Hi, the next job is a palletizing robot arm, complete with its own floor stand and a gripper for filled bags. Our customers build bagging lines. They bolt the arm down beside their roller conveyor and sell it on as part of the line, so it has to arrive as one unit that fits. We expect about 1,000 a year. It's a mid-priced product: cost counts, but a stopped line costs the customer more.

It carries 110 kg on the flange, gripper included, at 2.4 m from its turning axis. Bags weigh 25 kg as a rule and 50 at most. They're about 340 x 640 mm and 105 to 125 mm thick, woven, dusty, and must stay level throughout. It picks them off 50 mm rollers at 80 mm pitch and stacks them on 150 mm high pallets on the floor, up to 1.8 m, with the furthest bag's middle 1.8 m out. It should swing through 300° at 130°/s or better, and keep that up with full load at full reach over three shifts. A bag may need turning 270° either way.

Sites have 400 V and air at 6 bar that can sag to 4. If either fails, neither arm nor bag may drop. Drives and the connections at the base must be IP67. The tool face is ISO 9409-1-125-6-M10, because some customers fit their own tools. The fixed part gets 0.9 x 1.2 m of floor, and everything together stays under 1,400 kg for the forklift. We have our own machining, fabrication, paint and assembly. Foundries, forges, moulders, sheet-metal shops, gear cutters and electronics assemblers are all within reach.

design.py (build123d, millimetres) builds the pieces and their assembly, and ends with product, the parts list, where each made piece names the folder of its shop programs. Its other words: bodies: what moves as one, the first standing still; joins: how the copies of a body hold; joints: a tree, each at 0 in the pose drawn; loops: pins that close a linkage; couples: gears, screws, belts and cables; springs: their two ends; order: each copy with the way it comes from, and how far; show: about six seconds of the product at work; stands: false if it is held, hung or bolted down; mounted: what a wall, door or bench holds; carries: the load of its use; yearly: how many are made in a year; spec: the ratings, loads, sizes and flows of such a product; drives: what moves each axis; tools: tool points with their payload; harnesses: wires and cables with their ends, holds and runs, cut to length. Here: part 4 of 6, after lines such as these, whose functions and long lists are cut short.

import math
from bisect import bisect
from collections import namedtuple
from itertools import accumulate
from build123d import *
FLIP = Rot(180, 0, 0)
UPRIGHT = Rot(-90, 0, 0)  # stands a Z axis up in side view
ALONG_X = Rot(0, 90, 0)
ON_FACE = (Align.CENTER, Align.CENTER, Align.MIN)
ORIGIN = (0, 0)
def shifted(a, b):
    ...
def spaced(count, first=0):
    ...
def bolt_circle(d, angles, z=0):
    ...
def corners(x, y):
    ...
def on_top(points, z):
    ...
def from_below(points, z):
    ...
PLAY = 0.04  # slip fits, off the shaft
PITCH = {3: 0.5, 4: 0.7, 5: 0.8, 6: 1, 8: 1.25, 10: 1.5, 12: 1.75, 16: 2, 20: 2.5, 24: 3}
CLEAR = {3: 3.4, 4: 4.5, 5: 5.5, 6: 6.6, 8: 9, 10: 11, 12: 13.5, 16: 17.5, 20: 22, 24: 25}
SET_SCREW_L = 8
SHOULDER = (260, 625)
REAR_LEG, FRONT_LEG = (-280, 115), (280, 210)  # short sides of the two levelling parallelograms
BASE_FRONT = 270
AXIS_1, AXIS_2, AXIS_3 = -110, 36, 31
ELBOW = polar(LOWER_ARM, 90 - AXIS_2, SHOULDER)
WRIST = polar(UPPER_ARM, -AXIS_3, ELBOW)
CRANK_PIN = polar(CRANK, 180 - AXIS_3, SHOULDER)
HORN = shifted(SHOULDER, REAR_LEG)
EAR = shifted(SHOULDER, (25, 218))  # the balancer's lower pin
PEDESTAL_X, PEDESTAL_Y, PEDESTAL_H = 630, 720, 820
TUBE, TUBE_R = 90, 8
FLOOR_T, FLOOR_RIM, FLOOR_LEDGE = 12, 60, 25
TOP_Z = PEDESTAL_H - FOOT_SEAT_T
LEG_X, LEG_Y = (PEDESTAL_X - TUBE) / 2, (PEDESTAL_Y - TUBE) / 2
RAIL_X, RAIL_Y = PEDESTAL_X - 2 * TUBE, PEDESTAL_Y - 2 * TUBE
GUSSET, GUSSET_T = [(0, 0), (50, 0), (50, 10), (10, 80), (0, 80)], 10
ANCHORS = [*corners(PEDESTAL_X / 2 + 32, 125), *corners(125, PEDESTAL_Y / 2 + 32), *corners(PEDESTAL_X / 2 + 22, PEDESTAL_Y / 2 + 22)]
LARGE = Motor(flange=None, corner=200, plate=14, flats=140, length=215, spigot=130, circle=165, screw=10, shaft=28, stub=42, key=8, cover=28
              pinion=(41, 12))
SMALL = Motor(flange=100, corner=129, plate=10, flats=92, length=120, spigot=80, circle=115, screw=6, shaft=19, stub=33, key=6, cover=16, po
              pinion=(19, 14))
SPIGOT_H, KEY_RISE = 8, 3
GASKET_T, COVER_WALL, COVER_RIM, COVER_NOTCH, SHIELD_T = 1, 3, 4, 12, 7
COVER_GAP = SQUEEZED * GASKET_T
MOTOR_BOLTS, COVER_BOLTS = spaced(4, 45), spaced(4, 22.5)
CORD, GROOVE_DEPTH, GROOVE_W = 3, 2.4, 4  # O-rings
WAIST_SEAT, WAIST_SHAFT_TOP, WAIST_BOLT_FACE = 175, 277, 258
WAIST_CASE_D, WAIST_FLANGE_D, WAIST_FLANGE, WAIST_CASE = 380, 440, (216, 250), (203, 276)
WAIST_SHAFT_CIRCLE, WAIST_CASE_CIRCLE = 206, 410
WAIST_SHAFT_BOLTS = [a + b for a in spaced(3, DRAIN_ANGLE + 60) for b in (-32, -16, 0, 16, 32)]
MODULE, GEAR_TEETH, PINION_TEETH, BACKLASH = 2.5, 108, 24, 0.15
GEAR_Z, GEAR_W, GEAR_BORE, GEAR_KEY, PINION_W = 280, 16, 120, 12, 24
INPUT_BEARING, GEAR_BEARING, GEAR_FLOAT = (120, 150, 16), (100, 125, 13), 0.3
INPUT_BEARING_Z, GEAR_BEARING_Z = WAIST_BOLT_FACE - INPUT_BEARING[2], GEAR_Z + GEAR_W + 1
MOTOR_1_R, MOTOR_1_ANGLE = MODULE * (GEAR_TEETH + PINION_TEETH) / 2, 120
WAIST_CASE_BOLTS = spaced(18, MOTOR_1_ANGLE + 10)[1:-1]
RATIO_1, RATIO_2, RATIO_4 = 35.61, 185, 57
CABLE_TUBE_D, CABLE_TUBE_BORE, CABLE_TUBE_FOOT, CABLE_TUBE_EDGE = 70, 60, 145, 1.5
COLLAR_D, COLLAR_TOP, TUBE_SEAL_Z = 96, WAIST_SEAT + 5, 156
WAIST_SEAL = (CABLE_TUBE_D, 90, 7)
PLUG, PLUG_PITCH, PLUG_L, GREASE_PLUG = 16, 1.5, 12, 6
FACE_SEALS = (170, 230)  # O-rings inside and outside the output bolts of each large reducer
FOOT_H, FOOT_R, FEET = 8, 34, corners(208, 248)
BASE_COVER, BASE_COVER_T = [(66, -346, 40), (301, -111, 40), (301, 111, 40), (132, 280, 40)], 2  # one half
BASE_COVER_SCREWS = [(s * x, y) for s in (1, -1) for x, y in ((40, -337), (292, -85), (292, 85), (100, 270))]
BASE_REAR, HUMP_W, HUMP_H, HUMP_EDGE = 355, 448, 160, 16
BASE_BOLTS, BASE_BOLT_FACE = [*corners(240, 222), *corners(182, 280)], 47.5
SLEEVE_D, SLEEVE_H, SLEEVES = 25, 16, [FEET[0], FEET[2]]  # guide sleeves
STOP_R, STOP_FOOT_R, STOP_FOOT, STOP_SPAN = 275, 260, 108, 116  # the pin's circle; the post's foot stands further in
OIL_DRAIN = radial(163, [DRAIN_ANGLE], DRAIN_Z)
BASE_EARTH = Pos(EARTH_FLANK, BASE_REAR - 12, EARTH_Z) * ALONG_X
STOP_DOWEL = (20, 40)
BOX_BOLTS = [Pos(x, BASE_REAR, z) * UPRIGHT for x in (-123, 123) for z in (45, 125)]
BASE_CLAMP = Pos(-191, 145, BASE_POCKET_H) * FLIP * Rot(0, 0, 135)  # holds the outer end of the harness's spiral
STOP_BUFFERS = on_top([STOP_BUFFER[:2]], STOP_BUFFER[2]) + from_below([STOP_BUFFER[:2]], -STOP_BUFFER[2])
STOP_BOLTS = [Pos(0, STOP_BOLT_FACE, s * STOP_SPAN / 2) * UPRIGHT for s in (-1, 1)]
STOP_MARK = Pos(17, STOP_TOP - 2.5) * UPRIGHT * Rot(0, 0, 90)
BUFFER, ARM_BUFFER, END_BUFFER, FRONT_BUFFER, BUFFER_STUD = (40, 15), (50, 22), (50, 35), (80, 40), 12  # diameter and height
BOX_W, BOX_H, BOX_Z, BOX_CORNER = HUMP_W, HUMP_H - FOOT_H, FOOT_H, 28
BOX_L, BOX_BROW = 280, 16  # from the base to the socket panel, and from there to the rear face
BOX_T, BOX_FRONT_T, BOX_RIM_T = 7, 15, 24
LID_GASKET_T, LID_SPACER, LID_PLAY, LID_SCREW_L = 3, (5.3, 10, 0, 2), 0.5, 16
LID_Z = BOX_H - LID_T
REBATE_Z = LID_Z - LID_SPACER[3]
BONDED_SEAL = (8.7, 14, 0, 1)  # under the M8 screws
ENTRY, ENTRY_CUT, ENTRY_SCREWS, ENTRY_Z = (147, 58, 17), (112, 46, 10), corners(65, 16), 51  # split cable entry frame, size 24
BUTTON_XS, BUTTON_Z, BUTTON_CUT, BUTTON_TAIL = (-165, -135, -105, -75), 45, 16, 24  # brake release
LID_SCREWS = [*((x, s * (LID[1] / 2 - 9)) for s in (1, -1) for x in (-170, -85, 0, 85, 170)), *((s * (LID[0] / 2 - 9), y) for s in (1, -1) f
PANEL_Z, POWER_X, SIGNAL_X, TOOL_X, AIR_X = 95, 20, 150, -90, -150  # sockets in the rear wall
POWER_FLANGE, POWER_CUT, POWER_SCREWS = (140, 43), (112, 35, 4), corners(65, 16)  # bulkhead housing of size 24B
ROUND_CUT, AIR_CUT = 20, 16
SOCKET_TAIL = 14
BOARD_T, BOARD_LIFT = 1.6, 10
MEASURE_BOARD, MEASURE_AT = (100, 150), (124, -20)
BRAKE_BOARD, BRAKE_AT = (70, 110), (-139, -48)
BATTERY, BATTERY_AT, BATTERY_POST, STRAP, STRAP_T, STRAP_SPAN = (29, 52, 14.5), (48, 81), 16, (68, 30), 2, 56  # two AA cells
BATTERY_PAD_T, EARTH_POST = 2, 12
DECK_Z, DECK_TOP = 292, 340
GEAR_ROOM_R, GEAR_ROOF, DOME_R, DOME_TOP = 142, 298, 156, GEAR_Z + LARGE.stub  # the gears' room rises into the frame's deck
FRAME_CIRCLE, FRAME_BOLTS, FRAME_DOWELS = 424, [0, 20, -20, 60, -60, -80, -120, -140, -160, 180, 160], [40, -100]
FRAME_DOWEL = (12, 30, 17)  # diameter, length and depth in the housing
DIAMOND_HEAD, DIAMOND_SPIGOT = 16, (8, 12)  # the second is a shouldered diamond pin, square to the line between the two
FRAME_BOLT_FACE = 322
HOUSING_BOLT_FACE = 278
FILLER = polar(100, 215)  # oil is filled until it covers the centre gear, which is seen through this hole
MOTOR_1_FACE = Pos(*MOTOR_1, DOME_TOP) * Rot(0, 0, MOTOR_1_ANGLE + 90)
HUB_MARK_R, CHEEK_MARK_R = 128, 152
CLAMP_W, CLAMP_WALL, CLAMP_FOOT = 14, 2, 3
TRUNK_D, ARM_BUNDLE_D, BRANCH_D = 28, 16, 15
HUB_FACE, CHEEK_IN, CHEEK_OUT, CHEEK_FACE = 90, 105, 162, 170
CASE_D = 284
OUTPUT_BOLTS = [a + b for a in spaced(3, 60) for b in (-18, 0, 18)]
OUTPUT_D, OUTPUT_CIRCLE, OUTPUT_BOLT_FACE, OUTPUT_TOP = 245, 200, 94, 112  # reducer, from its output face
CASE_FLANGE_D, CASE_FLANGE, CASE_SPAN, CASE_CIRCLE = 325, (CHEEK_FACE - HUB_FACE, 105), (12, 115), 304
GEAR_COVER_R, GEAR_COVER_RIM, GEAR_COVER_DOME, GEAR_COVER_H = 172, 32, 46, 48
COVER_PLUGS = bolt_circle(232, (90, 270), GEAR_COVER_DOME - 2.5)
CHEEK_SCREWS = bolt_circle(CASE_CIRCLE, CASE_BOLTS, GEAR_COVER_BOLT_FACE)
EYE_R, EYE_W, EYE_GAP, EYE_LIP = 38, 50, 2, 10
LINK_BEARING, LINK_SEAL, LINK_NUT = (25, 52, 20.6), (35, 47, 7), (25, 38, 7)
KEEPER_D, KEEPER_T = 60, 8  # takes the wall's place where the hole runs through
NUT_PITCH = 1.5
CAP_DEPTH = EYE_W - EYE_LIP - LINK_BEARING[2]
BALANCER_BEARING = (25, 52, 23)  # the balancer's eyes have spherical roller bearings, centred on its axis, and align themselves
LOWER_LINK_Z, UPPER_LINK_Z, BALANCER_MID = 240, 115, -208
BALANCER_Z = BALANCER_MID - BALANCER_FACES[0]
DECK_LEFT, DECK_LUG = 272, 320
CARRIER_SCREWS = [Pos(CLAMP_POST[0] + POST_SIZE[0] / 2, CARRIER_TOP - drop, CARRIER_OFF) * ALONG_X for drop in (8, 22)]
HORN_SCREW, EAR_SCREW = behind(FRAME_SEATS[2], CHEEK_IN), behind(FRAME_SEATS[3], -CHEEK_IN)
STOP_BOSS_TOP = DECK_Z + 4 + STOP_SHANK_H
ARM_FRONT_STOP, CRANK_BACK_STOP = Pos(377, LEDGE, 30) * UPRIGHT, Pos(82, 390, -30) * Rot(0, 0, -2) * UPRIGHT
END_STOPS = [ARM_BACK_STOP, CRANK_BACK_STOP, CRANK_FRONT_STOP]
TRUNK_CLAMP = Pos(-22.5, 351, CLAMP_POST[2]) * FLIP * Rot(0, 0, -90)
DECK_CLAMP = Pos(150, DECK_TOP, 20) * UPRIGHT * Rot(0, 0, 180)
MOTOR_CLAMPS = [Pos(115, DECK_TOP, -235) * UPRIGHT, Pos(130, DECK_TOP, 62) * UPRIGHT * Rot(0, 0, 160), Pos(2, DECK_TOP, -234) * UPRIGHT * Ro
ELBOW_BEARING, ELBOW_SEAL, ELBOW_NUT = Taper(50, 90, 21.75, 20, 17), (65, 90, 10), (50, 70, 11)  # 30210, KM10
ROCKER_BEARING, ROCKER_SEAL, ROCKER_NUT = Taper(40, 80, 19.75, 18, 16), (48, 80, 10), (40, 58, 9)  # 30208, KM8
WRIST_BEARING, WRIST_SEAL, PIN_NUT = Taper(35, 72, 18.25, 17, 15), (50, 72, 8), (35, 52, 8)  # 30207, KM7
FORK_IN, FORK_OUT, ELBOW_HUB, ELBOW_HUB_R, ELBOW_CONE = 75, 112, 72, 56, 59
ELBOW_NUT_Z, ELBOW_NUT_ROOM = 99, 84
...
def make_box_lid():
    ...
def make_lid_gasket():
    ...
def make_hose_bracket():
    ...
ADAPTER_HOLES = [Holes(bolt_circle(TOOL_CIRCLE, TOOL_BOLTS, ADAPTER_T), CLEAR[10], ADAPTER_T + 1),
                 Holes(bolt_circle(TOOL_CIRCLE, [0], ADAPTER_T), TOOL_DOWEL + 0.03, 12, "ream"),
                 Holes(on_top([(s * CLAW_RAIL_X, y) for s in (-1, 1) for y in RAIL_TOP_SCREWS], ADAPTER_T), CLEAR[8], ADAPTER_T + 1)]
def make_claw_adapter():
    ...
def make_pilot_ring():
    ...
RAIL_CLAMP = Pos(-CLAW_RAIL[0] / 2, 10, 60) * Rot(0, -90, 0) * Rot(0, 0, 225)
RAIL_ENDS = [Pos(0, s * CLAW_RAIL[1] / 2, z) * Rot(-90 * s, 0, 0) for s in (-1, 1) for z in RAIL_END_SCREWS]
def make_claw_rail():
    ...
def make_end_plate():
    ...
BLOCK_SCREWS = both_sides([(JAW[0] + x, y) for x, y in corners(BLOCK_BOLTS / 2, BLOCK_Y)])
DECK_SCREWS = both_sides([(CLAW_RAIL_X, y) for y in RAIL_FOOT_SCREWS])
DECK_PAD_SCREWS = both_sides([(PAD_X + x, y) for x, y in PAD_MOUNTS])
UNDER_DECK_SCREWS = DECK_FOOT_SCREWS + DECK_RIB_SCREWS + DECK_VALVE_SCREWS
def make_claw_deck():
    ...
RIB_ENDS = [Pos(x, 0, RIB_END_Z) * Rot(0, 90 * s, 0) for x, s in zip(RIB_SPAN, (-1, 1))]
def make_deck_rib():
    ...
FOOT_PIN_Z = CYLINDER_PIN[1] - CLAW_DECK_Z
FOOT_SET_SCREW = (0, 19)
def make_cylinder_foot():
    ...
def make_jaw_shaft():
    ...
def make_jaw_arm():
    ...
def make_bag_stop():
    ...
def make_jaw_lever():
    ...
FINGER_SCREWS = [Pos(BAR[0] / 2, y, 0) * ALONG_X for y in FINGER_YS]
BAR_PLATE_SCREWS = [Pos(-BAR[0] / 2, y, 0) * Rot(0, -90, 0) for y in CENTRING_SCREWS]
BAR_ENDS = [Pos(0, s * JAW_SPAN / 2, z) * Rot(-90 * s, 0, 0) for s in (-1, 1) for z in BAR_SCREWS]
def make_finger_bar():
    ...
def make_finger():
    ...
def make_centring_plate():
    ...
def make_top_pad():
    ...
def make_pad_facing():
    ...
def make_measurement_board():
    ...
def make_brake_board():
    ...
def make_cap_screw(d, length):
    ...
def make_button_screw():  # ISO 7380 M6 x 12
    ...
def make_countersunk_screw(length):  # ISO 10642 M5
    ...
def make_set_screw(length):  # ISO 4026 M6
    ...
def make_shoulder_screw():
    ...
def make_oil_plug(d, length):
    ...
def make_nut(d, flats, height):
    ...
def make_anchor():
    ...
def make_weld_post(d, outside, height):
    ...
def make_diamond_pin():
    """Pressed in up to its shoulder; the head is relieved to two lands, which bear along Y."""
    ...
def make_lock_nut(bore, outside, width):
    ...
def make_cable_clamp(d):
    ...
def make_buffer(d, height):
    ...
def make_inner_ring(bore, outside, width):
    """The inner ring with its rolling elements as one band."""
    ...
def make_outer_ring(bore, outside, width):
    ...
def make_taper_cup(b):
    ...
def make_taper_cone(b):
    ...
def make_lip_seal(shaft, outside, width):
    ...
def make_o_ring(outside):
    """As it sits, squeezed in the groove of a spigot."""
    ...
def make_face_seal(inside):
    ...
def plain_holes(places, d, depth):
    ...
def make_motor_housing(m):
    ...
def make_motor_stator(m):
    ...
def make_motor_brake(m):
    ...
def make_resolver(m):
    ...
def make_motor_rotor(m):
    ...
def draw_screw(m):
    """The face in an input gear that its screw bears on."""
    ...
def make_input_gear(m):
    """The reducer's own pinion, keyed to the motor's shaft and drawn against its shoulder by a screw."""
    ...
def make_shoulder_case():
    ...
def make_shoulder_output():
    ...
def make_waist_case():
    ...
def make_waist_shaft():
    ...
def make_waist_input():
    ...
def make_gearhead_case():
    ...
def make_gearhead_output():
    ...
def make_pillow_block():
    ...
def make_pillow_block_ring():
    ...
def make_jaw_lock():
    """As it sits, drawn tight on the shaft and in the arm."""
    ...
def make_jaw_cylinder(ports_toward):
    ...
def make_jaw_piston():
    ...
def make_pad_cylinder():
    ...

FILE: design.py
def make_pad_slide():
    h, top = PAD_CYLINDER[2], PAD_Z + PAD_PLATE - CLAW_UNDER
    with BuildPart() as slide:
        add(Pos(0, 0, top - PAD_PLATE) * make_plate(blank(rectangle(44, 124, 3), (5, PAD_SCREWS)), PAD_PLATE))
        add(turned(shaft_profile(top - 1, (PAD_ROD, 6 - h + PAD_STROKE - PAD_OUT), (PAD_BORE - 0.06, -6 - PAD_OUT))))
        add([Pos(0, y, 0) * ring(0, PAD_GUIDE, top - 1, -3 - PAD_OUT) for y in (-PAD_GUIDE_Y, PAD_GUIDE_Y)])
    return slide.part


VALVE_OUTLETS = [*[Pos(x, VALVE[1] / 2 + 8, 70) * UPRIGHT for x in (-24, -6)],
                 *[Pos(VALVE[0] / 2 + 8, y, z) * ALONG_X for y in (24, 4, -16) for z in (38, 54)]]
VALVE_INLETS = [Pos(x, VALVE[1] / 2 + 8, 30) * UPRIGHT for x in (0, 20)]  # air, signals


def make_valve_island():
    w, length, h = VALVE
    with BuildPart() as valves:
        add(prism(rectangle(w, length, 3), 0, h - 14))
        with Locations((0, 0, h - 14)):
            with GridLocations(22, 0, 3, 1):
                Box(19, length - 10, 14, align=ON_FACE)
        add([port * ring(0, 12, -9, 0, 1) for port in VALVE_OUTLETS + VALVE_INLETS])
        plain_holes(from_below(VALVE_SCREWS, 0), 6, 14)
    return valves.part


def coupling_ports(side):
    """Air and signals, toward the arm (-1) or the claw (1)."""
    return [Pos(side * (COUPLING[0] / 2 + 10), 0, z) * Rot(0, side * 90, 0) for z in (17, 35)]


def make_hose_coupling():
    with BuildPart() as coupling:
        add(make_plate(blank(rectangle(64, COUPLING[1], 3), (CLEAR[6], COUPLING_SCREWS)), COUPLING_FOOT))
        add(prism(rectangle(*COUPLING[:2], 3), 0, COUPLING[2]))
        add([port * ring(0, 12, -11, 0, 1) for side in (-1, 1) for port in coupling_ports(side)])
        plain_holes(coupling_ports(1)[:1], 6, COUPLING[0] + 20)
    return coupling.part


def make_power_socket():
    with BuildPart() as socket:
        add(make_plate(blank(rectangle(*POWER_FLANGE, 4), (CLEAR[4], POWER_SCREWS)), 4))
        add(prism(rectangle(POWER_CUT[0] - 1, POWER_CUT[1] - 1, 4), -SOCKET_TAIL, 1))
        add(prism(blank(rectangle(120, 42, 5), rectangle(*POWER_CUT)), 3, 28))
    return socket.part


def make_round_socket(d):
    return turned([(0, -SOCKET_TAIL), (d / 2, -SOCKET_TAIL), (d / 2, 0), (d / 2 + 4, 0), (d / 2 + 4, 4), (d / 2 + 1.5, 4), (d / 2 + 1.5, 22), (d / 2 - 2, 22),
                   (d / 2 - 2, 8), (0, 8)])


def make_link_socket():  # M12, A-coded, IEC 61076-2-101
    r = ROUND_CUT / 2
    return turned([(0, -SOCKET_TAIL), (r, -SOCKET_TAIL), (r, 0), (r + 2, 0), (r + 2, 4), (6, 4), (6, 16), (4.2, 16), (4.2, 6), (0, 6)])


def make_air_bulkhead():
    with BuildPart() as union:
        add(make_round_socket(AIR_CUT))
        Hole(3)
    return union.part


def make_brake_button():
    return turned(shaft_profile(-BUTTON_TAIL, (BUTTON_CUT, 0), (BUTTON_CUT + 4, 2), (12, 4)))


def make_cable_entry():
    return make_plate(blank(rectangle(*ENTRY[:2], 5), (CLEAR[5], ENTRY_SCREWS), (TRUNK_D, [ORIGIN])), ENTRY[2])  # its inserts as one bore


def make_battery():
    with BuildPart() as pack:
        Box(*BATTERY, align=ON_FACE)
        fillet(pack.edges().filter_by(Axis.Y), 6)
    return pack.part


def make_bag():
    with BuildPart() as bag:
        Box(*BAG, align=ON_FACE)
        fillet(bag.edges(), 0.45 * BAG[2])
    return bag.part


# ---------------------------------------------------------------- where the links stand
BASE = Pos(0, 0, PEDESTAL_H)
BOX = BASE * Pos(0, BASE_REAR + BOX_L / 2, BOX_Z)

WAIST = BASE * Rot(0, 0, BASE_FRONT + AXIS_1)
SIDE = WAIST * Rot(90, 0, 0)


def side(at, z=0, turn=0):
    return SIDE * Pos(*at, z) * Rot(0, 0, turn)


def up(z):
    return Pos(0, 0, z)


def within(frames, places):
    return [frame * place for frame in frames for place in places]


def lifted(places, z):
    return [place * up(z) for place in places]


def placed(places, piece):
    return [place * piece for place in places]


LOWER, UPPER, CRANK_AT = side(SHOULDER, 0, 90 - AXIS_2), side(ELBOW, 0, -AXIS_3), side(SHOULDER, 0, 180 - AXIS_3)
ROD, ROCKER, HAND, ELBOW_AT = side(CRANK_PIN, 0, 90 - AXIS_2), side(ELBOW), side(WRIST), side(ELBOW, 0, 90 - AXIS_2)
ROD_ENDS = [ROD, ROD * Pos(*TOP)]
BOTH_WAYS = [Location(), FLIP]
BALANCER = side(ELBOW, BALANCER_MID, BALANCER_ANGLE) * FLIP
CAN = BALANCER * ALONG_X
# link pivots: lower link on frame and rocker, upper link on rocker and wrist, balancer on frame and elbow
PIVOTS = [side(HORN, LOWER_LINK_Z), side(shifted(ELBOW, REAR_LEG), LOWER_LINK_Z), side(shifted(ELBOW, FRONT_LEG), UPPER_LINK_Z + EYE_W) * FLIP,
          side(shifted(WRIST, FRONT_LEG), UPPER_LINK_Z), side(EAR, BALANCER_Z) * FLIP, side(ELBOW, BALANCER_Z) * FLIP]
BEARING_TOPS = lifted(PIVOTS[:4], EYE_LIP + LINK_BEARING[2]) + lifted(PIVOTS[4:], EYE_LIP + BALANCER_BEARING[2])
REDUCERS = [side(SHOULDER, HUB_FACE), side(SHOULDER, -HUB_FACE) * Rot(0, 180, 0)]
OUTPUTS = [LOWER * up(HUB_FACE), CRANK_AT * FLIP * up(HUB_FACE)]
OUTPUT_GROOVES = lifted([BASE * up(WAIST_SEAT), *OUTPUTS], GROOVE_DEPTH / 2)
GEAR_COVERS = lifted(REDUCERS, CASE_FLANGE[1])
MOTORS = [WAIST * MOTOR_1_FACE, *lifted(GEAR_COVERS, GEAR_COVER_H)]
ROTORS = [MOTORS[0] * Rot(0, 0, 180 / PINION_TEETH), *MOTORS[1:]]
DOWELS = within([WAIST], bolt_circle(FRAME_CIRCLE, FRAME_DOWELS, DECK_Z))
CENTRE_GEAR = WAIST * Rot(0, 0, MOTOR_1_ANGLE)
GEARHEAD = HAND * AXIS_4 * up(GEARHEAD_Z)
WRIST_MOTOR = GEARHEAD * up(GEARHEAD_H) * Rot(0, 0, 180)
CLAW = Pos((GEARHEAD * up(-TOOL_T)).position)
HALVES = [CLAW, CLAW * Rot(0, 0, 180)]
CLAW_RAILS = [CLAW * Pos(s * CLAW_RAIL_X, 0, CLAW_DECK_Z) for s in (1, -1)]
JAWS = within(HALVES, [Pos(JAW[0], 0, JAW[1]) * Rot(90, 0, 0)])
BARS = within(HALVES, [Pos(JAW[0] + BAR_AT[0], 0, JAW[1] + BAR_AT[1])])
BLOCKS = within(HALVES, from_below([(JAW[0], -BLOCK_Y), (JAW[0], BLOCK_Y)], CLAW_UNDER))
BLOCK_RINGS = within(JAWS, lifted(BOTH_WAYS, BLOCK_Y))
JAW_ENDS = within(JAWS, lifted(BOTH_WAYS, JAW_SPAN / 2))
RIBS = within(HALVES, on_top([(0, RIB_Y), (0, -RIB_Y)], CLAW_DECK_Z))
CYLINDER_FEET = within(HALVES, [Pos(CYLINDER_PIN[0], 0, CLAW_DECK_Z)])
CYLINDER_DIP = math.degrees(math.asin((CYLINDER_PIN[1] - LEVER_PIN[1]) / CYLINDER_SPAN))
CYLINDERS = within(HALVES, [Pos(CYLINDER_PIN[0], 0, CYLINDER_PIN[1]) * Rot(0, 0, 180) * Rot(0, CYLINDER_DIP, 0)])
PAD_CYLINDERS = [CLAW * Pos(s * PAD_X, 0, CLAW_UNDER) for s in (1, -1)]
PADS = lifted(PAD_CYLINDERS, PAD_Z - PAD_T - CLAW_UNDER)
VALVES = CLAW * Pos(*VALVE_AT, CLAW_DECK_Z)
PANEL = {x: BOX * Pos(x, BOX_L / 2, PANEL_Z) * UPRIGHT for x in (POWER_X, SIGNAL_X, TOOL_X, AIR_X)}
BUTTONS = [BOX * Pos(x, BOX_L / 2, BUTTON_Z) * UPRIGHT for x in BUTTON_XS]
ENTRY_FACE = BOX * Pos(0, BOX_FRONT_T - BOX_L / 2, ENTRY_Z) * UPRIGHT
LID_EARTH = BOX * Pos(*LID_EARTH_AT, LID_Z) * FLIP
ELBOW_BEARINGS = within([UPPER], lifted(BOTH_WAYS, ELBOW_CONE - ELBOW_BEARING.width))
ELBOW_SEALS = within([UPPER], [way * up(ELBOW_HUB - 1) * FLIP for way in BOTH_WAYS])
ROCKER_BEARINGS = [ROCKER * up(ROCKER_CUPS[1]), ROCKER * up(ROCKER_CUPS[0]) * FLIP]
WRIST_BEARINGS = within([HAND], lifted(BOTH_WAYS, WRIST_CONE - WRIST_BEARING.width))
RAIL_HEIGHTS = (FLOOR_T + TUBE / 2, TOP_Z - TUBE / 2)
GUSSETS = [Rot(0, 0, a) * Pos(out / 2, s * leg + GUSSET_T / 2, FLOOR_T) * Rot(90, 0, 0)
           for a, out, leg in ((0, PEDESTAL_X, LEG_Y), (90, PEDESTAL_Y, LEG_X), (180, PEDESTAL_X, LEG_Y), (270, PEDESTAL_Y, LEG_X)) for s in (-1, 1)]
TRUNK_CLAMPS = [SIDE * TRUNK_CLAMP, BASE * BASE_CLAMP]
ARM_CLAMPS = [SIDE * DECK_CLAMP, *within([LOWER], LOWER_CLAMPS), *within([UPPER], UPPER_CLAMPS), *within([HAND], WRIST_CLAMPS[:2])]
BRANCH_CLAMPS = [*within([SIDE], MOTOR_CLAMPS), HAND * WRIST_CLAMPS[2], HAND * BRACKET_FACE * Pos(*BRACKET_CLAMP, BRACKET_T) * Rot(0, 0, 180),
                 CLAW_RAILS[1] * RAIL_CLAMP]
COUPLING_FACE = HAND * BRACKET_FACE * Pos(*COUPLING_AT, BRACKET_T)
STOP = BASE * Pos(STOP_FOOT_R, 0, STOP_FOOT) * Rot(90, 0, 0)
BUFFERS, END_BUFFERS = within([STOP], STOP_BUFFERS), within([SIDE], END_STOPS)
KEEPERS = [WAIST * Pos(0, -STOP_R, STOP_BOSS_TOP), HAND * Pos(*FRONT_LEG, HORN_IN) * FLIP]
OIL_PLUGS = [BASE * OIL_DRAIN[0] * up(-3), WAIST * Pos(*FILLER, DOME_TOP), *within(GEAR_COVERS, COVER_PLUGS)]
GREASE_PLUGS = lifted([*within([UPPER], UPPER_HOLES[0].places + UPPER_HOLES[2].places), *within([ROD], ROD_HOLES[0].places),
                       *within([ROCKER], ROCKER_HOLES[-2].places)], -0.5)
SPACERS = [UPPER * ELBOW_SPACER_AT, UPPER * WRIST_SPACER_AT, ROCKER * ROCKER_SPACER_AT]
SPACER_SCREWS = [place * Pos(spacer.bearing.outside / 2 - SPACER_POCKET + SET_SCREW_L, 0) * ALONG_X
                 for place, spacer in zip(SPACERS, (ELBOW_SPACER, WRIST_SPACER, ROCKER_SPACER))]
# a pair for each of the first three axes, in line at its zero, and a single one at the wrist
ZERO_MARKS = [STOP * STOP_MARK, SIDE * Pos(0, DECK_Z + 9, -DECK_LEFT) * FLIP, side(SHOULDER, CHEEK_IN) * Pos(0, CHEEK_MARK_R) * FLIP,
              LOWER * Pos(HUB_MARK_R, 0, HUB_FACE + 4) * Rot(0, 0, 90), side(SHOULDER, -CHEEK_IN) * Pos(0, CHEEK_MARK_R),
              CRANK_AT * Pos(0, -HUB_MARK_R, -HUB_FACE - 4) * FLIP, HAND * WRIST_MARK]

# Cap screws to ISO 4762: thread, length, and the faces that their heads bear on. Those of the reducers and the stop post are of class 12.9.
# All but the earth screws, and also the set screws and the balancer's threads, are fitted with a locking and sealing compound
SCREWS = {
    "Base bolt": (24, 70, within([BASE], on_top(BASE_BOLTS, BASE_BOLT_FACE))),
    "Stop post screw": (16, 60, within([STOP], STOP_BOLTS)),
    "Box screw": (8, 30, within([BASE], lifted(BOX_BOLTS, BOX_FRONT_T + BONDED_SEAL[3]))),
    "Entry screw": (5, 25, within([ENTRY_FACE], on_top(ENTRY_SCREWS, ENTRY[2]))),
    "Socket screw": (4, 16, within([PANEL[POWER_X]], on_top(POWER_SCREWS, 4))),
    "Board screw": (3, 8, within([BOX], on_top(BOARD_POSTS, BOX_T + BOARD_LIFT + BOARD_T) + on_top(BATTERY_SCREWS, BOX_T + BATTERY_POST + STRAP_T))),
    "Earth screw": (6, 8, [*within([BOX], BOX_BOSSES[2][0]), LID_EARTH * up(EARTH_POST), BOX * OUTER_EARTH, BASE * BASE_EARTH]),
    "Tube screw": (5, 16, within([BASE], CABLE_TUBE_HOLES[0].places)),
    "Waist shaft bolt": (16, 110, within([BASE], bolt_circle(WAIST_SHAFT_CIRCLE, WAIST_SHAFT_BOLTS, WAIST_BOLT_FACE))),
    "Waist case screw": (12, 55, within([WAIST], bolt_circle(WAIST_CASE_CIRCLE, WAIST_CASE_BOLTS, HOUSING_BOLT_FACE))),
    "Frame screw": (16, 55, within([WAIST], bolt_circle(FRAME_CIRCLE, FRAME_BOLTS, FRAME_BOLT_FACE))),
    "Carrier screw": (5, 16, within([SIDE], CARRIER_SCREWS)),
    "Output bolt": (16, 120, within(OUTPUTS, bolt_circle(OUTPUT_CIRCLE, OUTPUT_BOLTS, OUTPUT_BOLT_FACE))),
    "Cheek screw": (12, 70, within(GEAR_COVERS, CHEEK_SCREWS)),
    "Draw screw": (LARGE.screw, 20, within(ROTORS[1:], draw_screw(LARGE))),
    "Wrist draw screw": (SMALL.screw, 20, within([WRIST_MOTOR], draw_screw(SMALL))),
    "Motor screw": (10, 25, within(MOTORS, bolt_circle(LARGE.circle, MOTOR_BOLTS, LARGE.plate))),
    "Cover screw": (4, 12, within(MOTORS, cover_screws(LARGE, LARGE.length + COVER_GAP + COVER_RIM))
                    + within([WRIST_MOTOR], cover_screws(SMALL, SMALL.length + COVER_GAP + COVER_RIM))),
    "Horn screw": (8, 110, [SIDE * HORN_SCREW]),
    "Ear screw": (8, 55, [SIDE * EAR_SCREW]),
    "Rocker screw": (8, 25, within([ROCKER], ROCKER_SCREWS)),
    "Keeper screw": (8, 25, lifted(KEEPERS, KEEPER_T)),
    "Elbow shaft screw": (8, 25, within([ELBOW_AT], ELBOW_SHAFT_HOLES[0].places)),
    "Wrist shaft screw": (6, 20, within([HAND], WRIST_SHAFT_HOLES[0].places)),
    "Gearhead screw": (6, 30, within([GEARHEAD], [p * FLIP for p in bolt_circle(GEARHEAD_CIRCLE, GEARHEAD_BOLTS, GEARHEAD_FLANGE[0])])),
    "Wrist motor screw": (6, 20, within([WRIST_MOTOR], bolt_circle(SMALL.circle, MOTOR_BOLTS, SMALL.plate))),
    "Bracket screw": (6, 20, within([HAND * BRACKET_FACE], on_top(BRACKET_SCREWS, BRACKET_T))),
    "Flange screw": (10, 25, within([CLAW], [p * FLIP for p in bolt_circle(HUB_CIRCLE, spaced(6), HUB_BOLT_FACE)])),
    "Adapter screw": (10, 30, within([CLAW], [p * FLIP for p in bolt_circle(TOOL_CIRCLE, TOOL_BOLTS, -ADAPTER_T)])),
    "Rail screw": (8, 35, within([CLAW * up(-ADAPTER_T)], ADAPTER_HOLES[2].places)),
    "Deck screw": (8, 25, within([CLAW], from_below(DECK_SCREWS, CLAW_UNDER))),
    "End plate screw": (6, 16, within(CLAW_RAILS, lifted(RAIL_ENDS, END_PLATE_T))),
    "Block screw": (10, 35, within([CLAW], from_below(BLOCK_SCREWS, CLAW_UNDER - BLOCK_FOOT))),
    "Mounting screw": (6, 20, within([CLAW], from_below(UNDER_DECK_SCREWS, CLAW_UNDER) + on_top(DECK_PAD_SCREWS, CLAW_DECK_Z))),
    "Rib screw": (8, 35, within(RIBS, [RIB_ENDS[0] * up(CLAW_RAIL[0])])),
    "Foot screw": (8, 55, within(RIBS, [RIB_ENDS[1] * up(CYLINDER_FOOT[0])])),
    "Finger screw": (5, 16, within(BARS, FINGER_SCREWS)),
    "Bar screw": (10, 35, within(BARS, lifted(BAR_ENDS, JAW_T))),
    "Bag stop screw": (8, 25, within(JAWS, on_top(BAG_STOP_SCREWS, BAG_STOP_FACE) + from_below(BAG_STOP_SCREWS, -BAG_STOP_FACE))),
}


def screws(name):
    d, length, places = SCREWS[name]
    return placed(places, make_cap_screw(d, length))


if __name__ == "__main__":
    assembly = Compound(children=[
        make_floor_plate(),  # Floor plate-1
        *placed(on_top(corners(LEG_X, LEG_Y), FLOOR_T), make_leg()),  # Leg
        *placed([Rot(0, 0, a) * Pos(-RAIL_X / 2, -LEG_Y, z) * ALONG_X for z in RAIL_HEIGHTS for a in (0, 180)], make_front_rail()),  # Front rail
        *placed([Rot(0, 0, a) * Pos(-RAIL_Y / 2, -LEG_X, z) * ALONG_X for z in RAIL_HEIGHTS for a in (90, 270)], make_side_rail()),  # Side rail
        *placed(GUSSETS, make_gusset()),  # Gusset
        up(TOP_Z) * make_top_plate(),  # Top plate-1
        *placed(on_top(ANCHORS, FLOOR_T), make_anchor()),  # Floor anchor
        *placed(on_top(SLEEVES, PEDESTAL_H), make_guide_sleeve()),  # Guide sleeve
        BASE * make_base(),  # Base-1
        BASE * up(FOOT_H - BASE_COVER_T) * make_base_cover(),  # Base cover-1
        *placed(within([BASE], from_below(BASE_COVER_SCREWS, FOOT_H - BASE_COVER_T)), make_button_screw()),  # Base cover screw
        *placed(ZERO_MARKS, make_zero_mark()),  # Zero mark
        *screws("Base bolt"),  # Base bolt
        BASE * Pos(STOP_FOOT_R, 0, STOP_FOOT - STOP_DOWEL[1] / 2) * ring(0, STOP_DOWEL[0], 0, STOP_DOWEL[1], 2),  # Stop dowel-1
        STOP * make_stop_post(),  # Stop post-1
        *screws("Stop post screw"),  # Stop post screw
        *placed(BUFFERS, make_buffer(*BUFFER)),  # Buffer
        *placed(within([LOWER], ARM_BUFFERS), make_buffer(*ARM_BUFFER)),  # Arm buffer
        SIDE * ARM_FRONT_STOP * make_buffer(*FRONT_BUFFER),  # Front buffer-1
        *placed(END_BUFFERS, make_buffer(*END_BUFFER)),  # End buffer
        BOX * make_connector_box(),  # Connector box-1
        *placed(within([BASE], lifted(BOX_BOLTS, BOX_FRONT_T)), ring(*BONDED_SEAL)),  # Sealing washer
        *screws("Box screw"),  # Box screw
        BOX * up(REBATE_Z) * make_lid_gasket(),  # Lid gasket-1
        *placed(within([BOX], on_top(LID_SCREWS, REBATE_Z)), ring(*LID_SPACER)),  # Lid spacer
        BOX * up(LID_Z) * make_box_lid(),  # Box lid-1
        *placed(within([BOX], on_top(LID_SCREWS, BOX_H)), make_countersunk_screw(LID_SCREW_L)),  # Lid screw
        PANEL[POWER_X] * make_power_socket(),  # Power socket-1
        *screws("Socket screw"),  # Socket screw
        *placed(within([PANEL[POWER_X]], from_below(POWER_SCREWS, -BOX_T)), make_nut(4, 7, 3.2)),  # Power socket nut
        PANEL[SIGNAL_X] * make_link_socket(),  # Link socket-1
        PANEL[TOOL_X] * make_round_socket(ROUND_CUT),  # Signal socket-1
        *placed(lifted([PANEL[SIGNAL_X], PANEL[TOOL_X]], -BOX_T - 3), make_nut(ROUND_CUT, 24, 3)),  # Socket nut
        PANEL[AIR_X] * make_air_bulkhead(),  # Air bulkhead-1
        *placed(BUTTONS, make_brake_button()),  # Brake button
        *placed(lifted([PANEL[AIR_X], *BUTTONS], -BOX_T - 2.8), make_nut(AIR_CUT, 19, 2.8)),  # Panel nut
        LID_EARTH * make_weld_post(6, 12, EARTH_POST),  # Earth post-1
        BOX * Pos(*MEASURE_AT, BOX_T + BOARD_LIFT) * make_measurement_board(),  # Measurement board-1
        BOX * Pos(*BRAKE_AT, BOX_T + BOARD_LIFT) * make_brake_board(),  # Brake board-1
        BOX * Pos(*BATTERY_AT, BOX_T) * make_battery(),  # Battery-1
        BOX * Pos(*BATTERY_AT, BOX_T + BATTERY_POST - BATTERY_PAD_T) * make_battery_pad(),  # Battery pad-1
        BOX * Pos(*BATTERY_AT, BOX_T + BATTERY_POST) * make_battery_strap(),  # Battery strap-1
        *screws("Board screw"),  # Board screw
        *screws("Earth screw"),  # Earth screw
        ENTRY_FACE * make_cable_entry(),  # Cable entry-1
        *screws("Entry screw"),  # Entry screw
        BASE * make_cable_tube(),  # Cable tube-1
        BASE * up(TUBE_SEAL_Z) * make_o_ring(CABLE_TUBE_D),  # Tube seal-1
        *screws("Tube screw"),  # Tube screw
        BASE * make_waist_shaft(),  # Waist reducer shaft-1
        WAIST * make_waist_case(),  # Waist reducer case-1
        CENTRE_GEAR * make_waist_input(),  # Waist reducer input-1
        *screws("Waist shaft bolt"),  # Waist shaft bolt
        CENTRE_GEAR * up(GEAR_Z) * make_centre_gear(),  # Centre gear-1
        BASE * up(INPUT_BEARING_Z) * make_outer_ring(*INPUT_BEARING),  # Input bearing outer-1
        CENTRE_GEAR * up(INPUT_BEARING_Z) * make_inner_ring(*INPUT_BEARING),  # Input bearing inner-1
        WAIST * up(GEAR_BEARING_Z) * make_outer_ring(*GEAR_BEARING),  # Gear bearing outer-1
        CENTRE_GEAR * up(GEAR_BEARING_Z) * make_inner_ring(*GEAR_BEARING),  # Gear bearing inner-1
        WAIST * make_waist_housing(),  # Waist housing-1
        *screws("Waist case screw"),  # Waist case screw
        WAIST * up(DOME_TOP - 1) * FLIP * make_lip_seal(*WAIST_SEAL),  # Waist seal-1
        DOWELS[0] * up(-FRAME_DOWEL[2]) * ring(0, FRAME_DOWEL[0], 0, FRAME_DOWEL[1], 1),  # Frame dowel-1
        DOWELS[1] * Rot(0, 0, sum(FRAME_DOWELS) / 2 + 90) * make_diamond_pin(),  # Diamond pin-1
        SIDE * make_frame(),  # Frame-1
        *screws("Frame screw"),  # Frame screw
        WAIST * make_cable_carrier(),  # Cable carrier-1
        *screws("Carrier screw"),  # Carrier screw
        WAIST * Pos(0, -STOP_R, DECK_Z + 3) * make_stop_pin(),  # Stop pin-1
        LOWER * make_lower_arm(),  # Lower arm-1
        CRANK_AT * make_crank(),  # Crank-1
        LOWER * up(SUPPORT_Z) * make_outer_ring(*SUPPORT_BEARING),  # Support bearing outer-1
        CRANK_AT * up(SUPPORT_Z) * make_inner_ring(*SUPPORT_BEARING),  # Support bearing inner-1
        *placed(REDUCERS, make_shoulder_case()),  # Shoulder reducer case
        *placed(OUTPUTS, make_shoulder_output()),  # Shoulder reducer output
        *placed(ROTORS[1:], make_input_gear(LARGE)),  # Shoulder input gear
        *screws("Draw screw"),  # Draw screw
        *screws("Output bolt"),  # Output bolt
        *placed(OUTPUT_GROOVES, make_face_seal(FACE_SEALS[0])),  # Inner face seal
        *placed(OUTPUT_GROOVES, make_face_seal(FACE_SEALS[1])),  # Outer face seal
        WAIST * up(WAIST_FLANGE[1] + 3) * make_o_ring(WAIST_CASE_D),  # Waist case seal-1
        *placed(lifted(GEAR_COVERS, 3), make_o_ring(CASE_D)),  # Case seal
        *placed(GEAR_COVERS, make_gear_cover()),  # Gear cover
        *screws("Cheek screw"),  # Cheek screw
        *placed(OIL_PLUGS, make_oil_plug(PLUG, PLUG_L)),  # Oil plug
        *placed(MOTORS, make_motor_housing(LARGE)),  # Motor housing
        *placed(MOTORS, make_motor_stator(LARGE)),  # Motor stator
        *placed(ROTORS, make_motor_rotor(LARGE)),  # Motor rotor
        *placed(MOTORS, make_motor_brake(LARGE)),  # Motor brake
        *placed(MOTORS, make_resolver(LARGE)),  # Motor resolver

        *placed(lifted(MOTORS, -SPIGOT_H / 2), make_o_ring(LARGE.spigot)),  # Motor seal
        ROTORS[0] * up(-LARGE.stub) * make_waist_pinion(),  # Waist pinion-1
        *screws("Motor screw"),  # Motor screw
        *placed(lifted(MOTORS, LARGE.length), make_motor_gasket()),  # Motor gasket
        *placed(lifted(MOTORS, LARGE.length + COVER_GAP), make_motor_cover()),  # Motor cover
        *screws("Cover screw"),  # Cover screw
        UPPER * make_upper_arm(),  # Upper arm-1
        SPACERS[0] * make_elbow_spacer(),  # Elbow spacer-1
        SPACERS[1] * make_wrist_spacer(),  # Wrist spacer-1
        SPACERS[2] * make_rocker_spacer(),  # Rocker spacer-1
        *placed(SPACER_SCREWS, make_set_screw(SET_SCREW_L)),  # Spacer set screw
        ELBOW_AT * make_elbow_shaft(),  # Elbow shaft-1
        *screws("Elbow shaft screw"),  # Elbow shaft screw
        ELBOW_AT * make_elbow_sleeve(),  # Elbow sleeve-1
        *placed(ELBOW_BEARINGS, make_taper_cup(ELBOW_BEARING)),  # Elbow bearing outer
        *placed(ELBOW_BEARINGS, make_taper_cone(ELBOW_BEARING)),  # Elbow bearing inner
        *placed(ELBOW_SEALS, make_lip_seal(*ELBOW_SEAL)),  # Elbow seal
        ELBOW_AT * up(ELBOW_NUT_Z) * make_lock_nut(*ELBOW_NUT),  # Elbow nut-1
        *placed(ROCKER_BEARINGS, make_taper_cup(ROCKER_BEARING)),  # Rocker bearing outer
        *placed(ROCKER_BEARINGS, make_taper_cone(ROCKER_BEARING)),  # Rocker bearing inner
        ROCKER * up(ROCKER_IN + 1) * make_lip_seal(*ROCKER_SEAL),  # Rocker seal-1
        ELBOW_AT * up(ROCKER_CONES[1]) * make_lock_nut(*ROCKER_NUT),  # Rocker nut-1
        *placed(GREASE_PLUGS, make_set_screw(GREASE_PLUG)),  # Grease plug
        ROCKER * make_rocker(),  # Rocker-1
        ROCKER * up(ROCKER_OUT) * make_rocker_cap(),  # Rocker cap-1
        ROD * make_parallel_rod(),  # Parallel rod-1
        *placed(ROD_ENDS, make_rod_pin()),  # Rod pin
        *placed(lifted(ROD_ENDS, -ROD_BEARING[2] / 2), make_outer_ring(*ROD_BEARING)),  # Rod bearing outer
        *placed(lifted(ROD_ENDS, -ROD_BEARING[2] / 2), make_inner_ring(*ROD_BEARING)),  # Rod bearing inner
        *placed(ROD_ENDS, make_rod_ring()),  # Rod ring
        *placed(within(ROD_ENDS, [FLIP]), make_rod_spacer()),  # Rod spacer
        *placed(ROD_ENDS, make_rod_bush()),  # Rod bush
        *placed(within(ROD_ENDS, [way * up(ROD_EYE - 1) * FLIP for way in BOTH_WAYS]), make_lip_seal(*ROD_SEAL)),  # Rod seal
        *placed([*lifted(ROD_ENDS, PIN_NUT_Z), HAND * up(WRIST_NUT_Z)], make_lock_nut(*PIN_NUT)),  # Pin nut
        side(HORN, LOWER_LINK_Z + EYE_W / 2, 90 - AXIS_2) * make_lower_link(),  # Lower link-1
        side(shifted(WRIST, FRONT_LEG), UPPER_LINK_Z + EYE_W / 2, 180 - AXIS_3) * make_upper_link(),  # Upper link-1
        *placed(PIVOTS[:5], make_link_stud()),  # Link stud
        *screws("Horn screw"),  # Horn screw
        *screws("Ear screw"),  # Ear screw
        *screws("Rocker screw"),  # Rocker screw
        *placed(KEEPERS, make_keeper()),  # Keeper
        *screws("Keeper screw"),  # Keeper screw
        *placed(lifted(PIVOTS[:4], EYE_LIP), make_outer_ring(*LINK_BEARING)),  # Link bearing outer
        *placed(lifted(PIVOTS[:4], EYE_LIP), make_inner_ring(*LINK_BEARING)),  # Link bearing inner
        *placed(lifted(PIVOTS[4:], EYE_LIP), make_outer_ring(*BALANCER_BEARING)),  # Balancer bearing outer
        *placed(lifted(PIVOTS[4:], EYE_LIP), make_inner_ring(*BALANCER_BEARING)),  # Balancer bearing inner
        *placed(lifted(PIVOTS, 1), make_lip_seal(*LINK_SEAL)),  # Link seal
        *placed(BEARING_TOPS, make_lock_nut(*LINK_NUT)),  # Link nut
        *placed(lifted(BEARING_TOPS, CAP_DEPTH), make_link_cap()),  # Link cap
        BALANCER * make_balancer_head(),  # Balancer head-1
        CAN * up(CAN_START) * make_balancer_tube(),  # Balancer tube-1
        CAN * up(CAN_END) * make_balancer_gland(),  # Balancer gland-1
        CAN * up(CAN_END + GLAND_WELL - BUSH[2]) * ring(BUSH[0] + PLAY, BUSH[1], 0, BUSH[2], 0.4),  # Balancer bush-1
        CAN * up(PISTON_AT) * make_balancer_rod(),  # Balancer rod-1
        CAN * up(PISTON_AT) * make_balancer_piston(),  # Balancer piston-1
        CAN * up(PISTON_AT) * ring(*GUIDE_RING),  # Guide strip-1
        CAN * up(PISTON_AT - PISTON_T) * FLIP * make_nut(PULL_THREAD, 30, 18),  # Piston nut-1
        CAN * up(PISTON_AT) * make_outer_spring(),  # Outer spring-1
        CAN * up(PISTON_AT) * make_inner_spring(),  # Inner spring-1
        BALANCER * Pos(BALANCER_SPAN, 0, 0) * Rot(0, 0, 180) * make_balancer_eye(),  # Balancer eye-1
        HAND * make_wrist_housing(),  # Wrist housing-1
        HAND * make_wrist_shaft(),  # Wrist shaft-1
        *screws("Wrist shaft screw"),  # Wrist shaft screw
        HAND * FLIP * make_wrist_sleeve(),  # Wrist sleeve-1
        *placed(WRIST_BEARINGS, make_taper_cup(WRIST_BEARING)),  # Wrist bearing outer
        *placed(WRIST_BEARINGS, make_taper_cone(WRIST_BEARING)),  # Wrist bearing inner
        *placed([HAND * way * up(TIP_HUB - 1) * FLIP for way in BOTH_WAYS], make_lip_seal(*WRIST_SEAL)),  # Wrist seal
        HAND * up(PRONG_OUT) * make_wrist_cap(),  # Wrist cap-1
        GEARHEAD * make_gearhead_case(),  # Wrist reducer case-1
        CLAW * up(TOOL_T) * make_gearhead_output(),  # Wrist reducer output-1
        WRIST_MOTOR * make_input_gear(SMALL),  # Wrist input gear-1
        *screws("Wrist draw screw"),  # Wrist draw screw
        *screws("Gearhead screw"),  # Gearhead screw
        *placed(within([GEARHEAD], lifted(GEARHEAD_PORTS, -0.5)), make_oil_plug(WRIST_PLUG, WRIST_PLUG_L)),  # Wrist oil plug
        WRIST_MOTOR * make_motor_housing(SMALL),  # Wrist motor housing-1
        WRIST_MOTOR * make_motor_stator(SMALL),  # Wrist motor stator-1
        WRIST_MOTOR * make_motor_rotor(SMALL),  # Wrist motor rotor-1
        WRIST_MOTOR * make_motor_brake(SMALL),  # Wrist motor brake-1
        WRIST_MOTOR * make_resolver(SMALL),  # Wrist motor resolver-1
        WRIST_MOTOR * up(-SPIGOT_H / 2) * make_o_ring(SMALL.spigot),  # Wrist motor seal-1
        *screws("Wrist motor screw"),  # Wrist motor screw
        WRIST_MOTOR * up(SMALL.length) * make_wrist_motor_gasket(),  # Wrist motor gasket-1
        WRIST_MOTOR * up(SMALL.length + COVER_GAP) * make_wrist_motor_cover(),  # Wrist motor cover-1
        HAND * BRACKET_FACE * make_hose_bracket(),  # Hose bracket-1
        *screws("Bracket screw"),  # Bracket screw
        COUPLING_FACE * make_hose_coupling(),  # Hose coupling-1
        *placed(within([COUPLING_FACE], on_top(COUPLING_SCREWS, COUPLING_FOOT)), make_button_screw()),  # Coupling screw
        CLAW * make_tool_flange(),  # Tool flange-1
        *screws("Flange screw"),  # Flange screw
        CLAW * Pos(TOOL_CIRCLE / 2, 0, -10) * ring(0, TOOL_DOWEL, 0, 20, 1),  # Tool dowel-1
        CLAW * up(-ADAPTER_T) * make_claw_adapter(),  # Claw adapter-1
        CLAW * make_pilot_ring(),  # Pilot ring-1
        *screws("Adapter screw"),  # Adapter screw
        *placed(CLAW_RAILS, make_claw_rail()),  # Claw rail
        *placed(lifted(CLAW_RAILS, CLAW_RAIL[2] - 12) + lifted(CLAW_RAILS, -8), ring(0, RAIL_DOWEL, 0, 20, 0.8)),  # Rail dowel
        *screws("Rail screw"),  # Rail screw
        *placed(within(HALVES, [Pos(0, -CLAW_RAIL[1] / 2, CLAW_DECK_Z) * Rot(90, 0, 0)]), make_end_plate()),  # End plate
        *screws("End plate screw"),  # End plate screw
        CLAW * up(CLAW_UNDER) * make_claw_deck(),  # Claw deck-1
        *screws("Deck screw"),  # Deck screw
        *placed(RIBS, make_deck_rib()),  # Deck rib
        *screws("Rib screw"),  # Rib screw
        *placed(BLOCKS, make_pillow_block()),  # Pillow block
        *placed(BLOCK_RINGS, make_pillow_block_ring()),  # Pillow block ring
        *placed(within(BLOCK_RINGS, [BLOCK_SET_SCREW * up((JAW_SHAFT_D - BLOCK_RING_D) / 2 + SET_SCREW_L)]), make_set_screw(SET_SCREW_L)),  # Block set screw
        *screws("Block screw"),  # Block screw
        *placed(within([CLAW], on_top(BLOCK_SCREWS, CLAW_DECK_Z)), make_nut(10, 16, 8.4)),  # Block nut
        *placed(JAWS, make_jaw_shaft()),  # Jaw shaft
        *placed(within(JAWS, [up(CYLINDER_EYE / 2) * Rot(0, 0, 90 - LEVER_LEAN)]), make_jaw_lever()),  # Jaw lever
        *placed(within(JAWS, [up(JAW_SPAN / 2), up(-JAW_SPAN / 2 - JAW_T)]), make_jaw_arm()),  # Jaw arm
        *placed(JAW_ENDS, make_jaw_lock()),  # Locking assembly
        *placed(within(JAWS, [up(BAG_STOP_FACE - BAG_STOP_T), up(-BAG_STOP_FACE)]), make_bag_stop()),  # Bag stop
        *screws("Bag stop screw"),  # Bag stop screw
        *placed(BARS, make_finger_bar()),  # Finger bar
        *screws("Bar screw"),  # Bar screw
        *placed(within(BARS, on_top([(0, y) for y in FINGER_YS], BAR[1] / 2)), make_finger()),  # Finger
        *screws("Finger screw"),  # Finger screw
        *placed(within(BARS, [Pos(-BAR[0] / 2 - CENTRING_T, 0, 0) * Plane.YZ.location]), make_centring_plate()),  # Centring plate
        *placed(within(BARS, lifted(BAR_PLATE_SCREWS, CENTRING_T)), make_button_screw()),  # Centring screw
        *placed(CYLINDER_FEET, make_cylinder_foot()),  # Cylinder foot
        *screws("Foot screw"),  # Foot screw
        *placed(within(CYLINDER_FEET, [Pos(0, -FOOT_PIN_L / 2, FOOT_PIN_Z) * UPRIGHT]), ring(0, PIVOT_D, 0, FOOT_PIN_L, 1.5)),  # Foot pin
        *placed(within(CYLINDER_FEET, [Pos(*FOOT_SET_SCREW, FOOT_PIN_Z + PIVOT_D / 2 + SET_SCREW_L)]), make_set_screw(SET_SCREW_L)),  # Foot set screw
        CYLINDERS[0] * make_jaw_cylinder(1),  # Right jaw cylinder-1
        CYLINDERS[1] * make_jaw_cylinder(-1),  # Left jaw cylinder-1
        *placed(CYLINDERS, make_jaw_piston()),  # Jaw piston
        *placed(within(HALVES, [Pos(LEVER_PIN[0], -CYLINDER_EYE / 2, LEVER_PIN[1]) * UPRIGHT]), make_shoulder_screw()),  # Shoulder screw
        *placed(PAD_CYLINDERS, make_pad_cylinder()),  # Pad cylinder
        *placed(PAD_CYLINDERS, make_pad_slide()),  # Pad slide
        *placed(PADS, make_top_pad()),  # Top pad
        *placed(lifted(PADS, -FACING_T), make_pad_facing()),  # Pad facing
        *placed(within(PADS, from_below(PAD_SCREWS, 0)), make_countersunk_screw(10)),  # Pad screw
        VALVES * make_valve_island(),  # Valve island-1
        *screws("Mounting screw"),  # Mounting screw
        *placed(TRUNK_CLAMPS, make_cable_clamp(TRUNK_D)),  # Trunk clamp
        *placed(ARM_CLAMPS, make_cable_clamp(ARM_BUNDLE_D)),  # Arm clamp
        *placed(BRANCH_CLAMPS, make_cable_clamp(BRANCH_D)),  # Branch clamp
        *placed(lifted(TRUNK_CLAMPS + ARM_CLAMPS + BRANCH_CLAMPS, CLAMP_FOOT), make_button_screw()),  # Clamp screw
        CLAW * up(BAG_FLOOR) * make_bag(),  # Bag-1
    ])


# ---------------------------------------------------------------- parts list
def at(place):
    return [round(v, 4) for v in place.position]


def way(place, axis=(0, 0, 1)):
    return [round(v, 7) for v in (place * Pos(*axis)).position - place.position]


def back(direction):
    return [-v for v in direction]


def some(name, *numbers):
    return [f"{name}-{k}" for k in numbers]


def span(name, first, last):
    return some(name, *range(first, last + 1))


def each(names, *numbers):
    return [copy for name in names for copy in some(name, *(numbers or (1,)))]


def every(*names):
    return [copy for name in names for copy in span(name, 1, len(SCREWS[name][2]))]


def made(material, finish, *names, **more):
    return {name: {"folder": name.lower().replace(" ", "_"), "material": material, "finish": finish, **more} for name in names}


def bought(name, material, finish, grams, *threads):
    return {"bought": name, "material": material, "finish": finish, "grams": grams, **({"threads": list(threads)} if threads else {})}


def thread(male, d, z0, z1, pitch=None, place=Location()):
    return {"male": male, "d": d, "pitch": pitch or PITCH[d], "from": at(place * up(z0)), "to": at(place * up(z1))}


def tapped(places, d, depth, pitch=None):
    return [thread(False, d, 0, -depth, pitch, place) for place in places]


def bearing(name, kind, outer, inner):
    return {f"{name} {part}": bought(kind, "bearing steel 100Cr6", "ground steel", grams) for part, grams in (("outer", outer), ("inner", inner))}


def lip_seal(shaft, outside, width):
    return bought(f"rotary shaft seal {shaft} x {outside} x {width}, type A, nbr", "rubber NBR", "black rubber", round(outside * width / 20))


def o_ring(outside):
    return {"bought": f"ORING {outside - GROOVE_DEPTH - CORD:g}x{CORD}", "material": "rubber NBR"}


def lock_nut(size, grams):
    bore, _, width = size
    return bought(f"self-locking shaft nut KM{bore // 5}, M{bore}x{NUT_PITCH}", "steel", "blackened steel", grams, thread(False, bore, 0, width, NUT_PITCH))


def weld_post(d, height, grams):
    return bought(f"flanged steel weld bush {height} long, tapped M{d}, unplated", MILD_STEEL, "steel", grams, thread(False, d, height, 2))


def cable_clamp(d):
    return bought(f"P-clip {d} mm, band {CLAMP_W} wide, rubber-lined steel, M6", "steel", "zinc steel", d)


def servo_motor(name, m, kind, grams):
    parts = (("housing", "aluminium", WHITE), ("stator", "copper", "copper"), ("rotor", "steel", "steel"), ("brake", "steel", "blackened steel"),
             ("resolver", "steel", "steel"))
    threads = {"housing": tapped(cover_screws(m, m.length), 4, 10), "rotor": tapped(from_below([ORIGIN], -m.stub), m.screw, 2 * m.screw + 2)}
    return {f"{name} {part}": bought(kind, material, finish, g, *threads.get(part, ())) for (part, material, finish), g in zip(parts, grams)}


WHITE, GREEN, GREY, RED = "#e6ebee paint", "#2f9c84 paint", "#a9adb2 paint", "#d8352a paint"
IRON, ALLOY_STEEL, MILD_STEEL, STAINLESS, ALUMINIUM = "ductile iron", "alloy steel 42CrMo4", "mild steel S235", "stainless steel 304", "aluminium 6061-T6"
WAIST_REDUCER = f"hollow two-stage cycloidal reducer with main bearings, size 320C, {RATIO_1}:1, 3136 N m, tilting moment 20580 N m"
SHOULDER_REDUCER = f"two-stage cycloidal reducer with main bearings and input gear, size 320E, {RATIO_2}:1, 3136 N m"
WRIST_REDUCER = f"cycloidal reducer with main bearings, motor flange, two oil ports and input gear, size 20E, {RATIO_4}:1, 167 N m"
JAW_CYLINDER = f"double-acting air cylinder {JAW_BORE} x {JAW_STROKE} with pivot eyes and throttle elbows, 10 bar"
GUIDED_CYLINDER = f"guided air cylinder {PAD_BORE} x {PAD_STROKE} with fittings, 10 bar"
PILLOW_BLOCK = "pillow block ball bearing unit, size 204, 20 mm bore, with set screw collar"
IN_GROOVES = ["Inner face seal", "Outer face seal"]

PIECES = {
    **made(MILD_STEEL, GREEN, "Floor plate", "Leg", "Front rail", "Side rail", "Gusset", "Top plate"),
    **made(IRON, WHITE, "Base", "Waist housing", "Frame", "Gear cover", "Lower arm", "Crank", "Parallel rod", "Upper arm", "Lower link", "Upper link"),
    **made("cast steel", GREY, "Stop post"),
    **made("aluminium A356", WHITE, "Rocker", "Wrist housing"),
    **made("aluminium A380", WHITE, "Motor cover", "Wrist motor cover"),
    **made(ALLOY_STEEL, "steel", "Link stud", "Stop pin", "Centre gear", "Waist pinion"),
    **made(ALLOY_STEEL, WHITE, "Elbow shaft", "Wrist shaft", "Rod pin"),
    **made(ALLOY_STEEL, "blackened steel", "Tool flange"),
    **made("steel C45", "steel", "Elbow sleeve", "Wrist sleeve", "Rod spacer", "Rod bush", "Rod ring", "Guide sleeve", "Cable tube", "Balancer piston",
           "Pilot ring", "Elbow spacer", "Wrist spacer", "Rocker spacer"),
    **made(ALUMINIUM, WHITE, "Link cap", "Rocker cap", "Wrist cap"),
    **made("cast steel", WHITE, "Balancer head"),
    **made(MILD_STEEL, WHITE, "Balancer tube", threads=[thread(False, CAN_THREAD, CAN_L, CAN_L - GLAND_IN - 5, CAN_PITCH)]),
    **made("steel C45", WHITE, "Balancer gland", threads=[thread(True, CAN_THREAD, -4, -GLAND_IN, CAN_PITCH)]),
    **made(ALLOY_STEEL, "chrome", "Balancer rod",
           threads=[thread(True, PULL_THREAD, -5, -PULL_ENDS[1]), thread(True, PULL_THREAD, PULL_ROD_L + 5, PULL_ROD_L + PULL_ENDS[0])]),
    **made(IRON, WHITE, "Balancer eye", threads=tapped(*ROD_EYE_HOLES[0][:3])),
    **made("spring steel", "blackened steel", "Outer spring", "Inner spring"),
    **made("aluminium A356", WHITE, "Connector box"),
    **made(MILD_STEEL, WHITE, "Box lid"),
    **made("steel DC01", GREY, "Base cover", "Battery strap"),
    **made(MILD_STEEL, WHITE, "Hose bracket", "Keeper"),
    **made("rubber NBR", "black rubber", "Battery pad", "Motor gasket", "Wrist motor gasket"),
    **made("rubber NBR", "grey rubber", "Pad facing"),
    **made("foam", "black rubber", "Lid gasket"),
    **made("FR4", "green plastic", "Measurement board", "Brake board"),
    **made(ALUMINIUM, "aluminium", "Claw adapter", "Claw rail", "End plate", "Claw deck", "Deck rib", "Cylinder foot"),
    **made("structural steel S355", "zinc steel", "Jaw shaft", "Jaw lever"),
    **made("structural steel S355", RED, "Jaw arm"),
    **made(ALUMINIUM, RED, "Finger bar", "Bag stop"),
    **made(STAINLESS, "stainless steel", "Finger", "Centring plate", "Top pad", "Zero mark", "Cable carrier"),
    **{name: {"bought": f"ISO4762 M{d}x{length}"} for name, (d, length, _) in SCREWS.items()},
    **{name: {"bought": "ISO4762 M{}x{}".format(*SCREWS[name]), "finish": WHITE} for name in ("Cheek screw", "Motor screw", "Cover screw")},  # painted over
    "Base bolt": bought("socket head cap screw M24 x 70, class 8.8", "steel", "zinc steel", 390, thread(True, 24, -10, -70)),
    "Earth screw": bought("earthing socket head screw M6 x 8, self-locking by serrations under its head", "steel", "zinc steel", 5, thread(True, 6, 0, -8)),
    "Grease plug": bought("taper plug M6 x 6, hexagon socket 3", "steel", "zinc steel", 1, thread(True, GREASE_PLUG, 0, -GREASE_PLUG)),
    "Lid spacer": bought("spacer washer 5.3 x 10 x 2", STAINLESS, "stainless steel", 1),
    "Stop dowel": {"bought": "ISO2338 {}x{}".format(*STOP_DOWEL)},
    "Rail dowel": {"bought": f"ISO2338 {RAIL_DOWEL}x20"},
    "Floor anchor": {**bought("wedge anchor M16 with nut and washer", "steel", "zinc steel", 105), "hosted": True},
    **{name: {"bought": "ISO7380 M6x12"} for name in ("Base cover screw", "Centring screw", "Clamp screw", "Coupling screw")},
    **{name: {"bought": f"ISO4026 M6x{SET_SCREW_L}"} for name in ("Block set screw", "Foot set screw", "Spacer set screw")},
    "Foot pin": {"bought": f"ISO2338 {PIVOT_D}x{FOOT_PIN_L}"},
    "Pad screw": {"bought": "ISO10642 M5x10"},
    "Block nut": {"bought": "ISO4032 M10"},
    "Piston nut": {"bought": f"ISO4032 M{PULL_THREAD}"},
    "Frame dowel": {"bought": "ISO2338 {}x{}".format(*FRAME_DOWEL)},
    "Diamond pin": bought(f"shouldered diamond locating pin {FRAME_DOWEL[0]} g6, spigot {DIAMOND_SPIGOT[0]} p6, hardened", "steel", "ground steel", 14),
    "Tool dowel": {"bought": f"ISO2338 {TOOL_DOWEL}x20"},
    "Locking assembly": bought(f"keyless taper shaft-hub clamp {JAW_SHAFT_D} x {JAW_LOCK_D} x {JAW_T}, 270 N m", "steel", "zinc steel", 240),
    "Shoulder screw": bought(f"shoulder screw {PIVOT_D} x {CYLINDER_EYE}, M{PIVOT_THREAD}, ISO 7379, 12.9", "steel", "blackened steel", 75,
                             thread(True, PIVOT_THREAD, 0, -PIVOT_STUB)),
    "Oil plug": bought(f"magnetic taper oil plug M{PLUG}x{PLUG_PITCH} with thread sealant, hexagon socket 8", "steel", "zinc steel", 14,
                       thread(True, PLUG, 0, -PLUG_L, PLUG_PITCH)),
    "Wrist oil plug": bought(f"taper oil plug M{WRIST_PLUG}x{WRIST_PLUG_PITCH} with thread sealant, hexagon socket 5", "steel", "zinc steel", 4,
                             thread(True, WRIST_PLUG, 0, -WRIST_PLUG_L, WRIST_PLUG_PITCH)),
    **{name: bought(f"polyurethane stop buffer {d} x {height} with M8 stud", "polyurethane", "black rubber", 15 + d * d * height // 1000,
                    thread(True, 8, 0, -BUFFER_STUD))
       for name, (d, height) in (("Buffer", BUFFER), ("Arm buffer", ARM_BUFFER), ("End buffer", END_BUFFER), ("Front buffer", FRONT_BUFFER))},
    "Earth post": weld_post(6, EARTH_POST, 8),
    "Lid screw": {"bought": f"ISO10642 M5x{LID_SCREW_L}"},
    "Power socket nut": {"bought": "ISO4032 M4"},
    "Sealing washer": bought("bonded steel and nbr washer 8.7 x 14 x 1", "steel", "zinc steel", 1),
    "Cable entry": bought("split EMC cable entry frame, size 24, with conductive sealing inserts and gasket, IP68", "PA6", "black plastic", 140),
    "Brake button": bought("momentary changeover push button 16 mm, 24 V 3 A, IP67, with panel gasket and solder lugs", STAINLESS, "stainless steel", 20,
                           thread(True, BUTTON_CUT, 0, -SOCKET_TAIL, 1)),
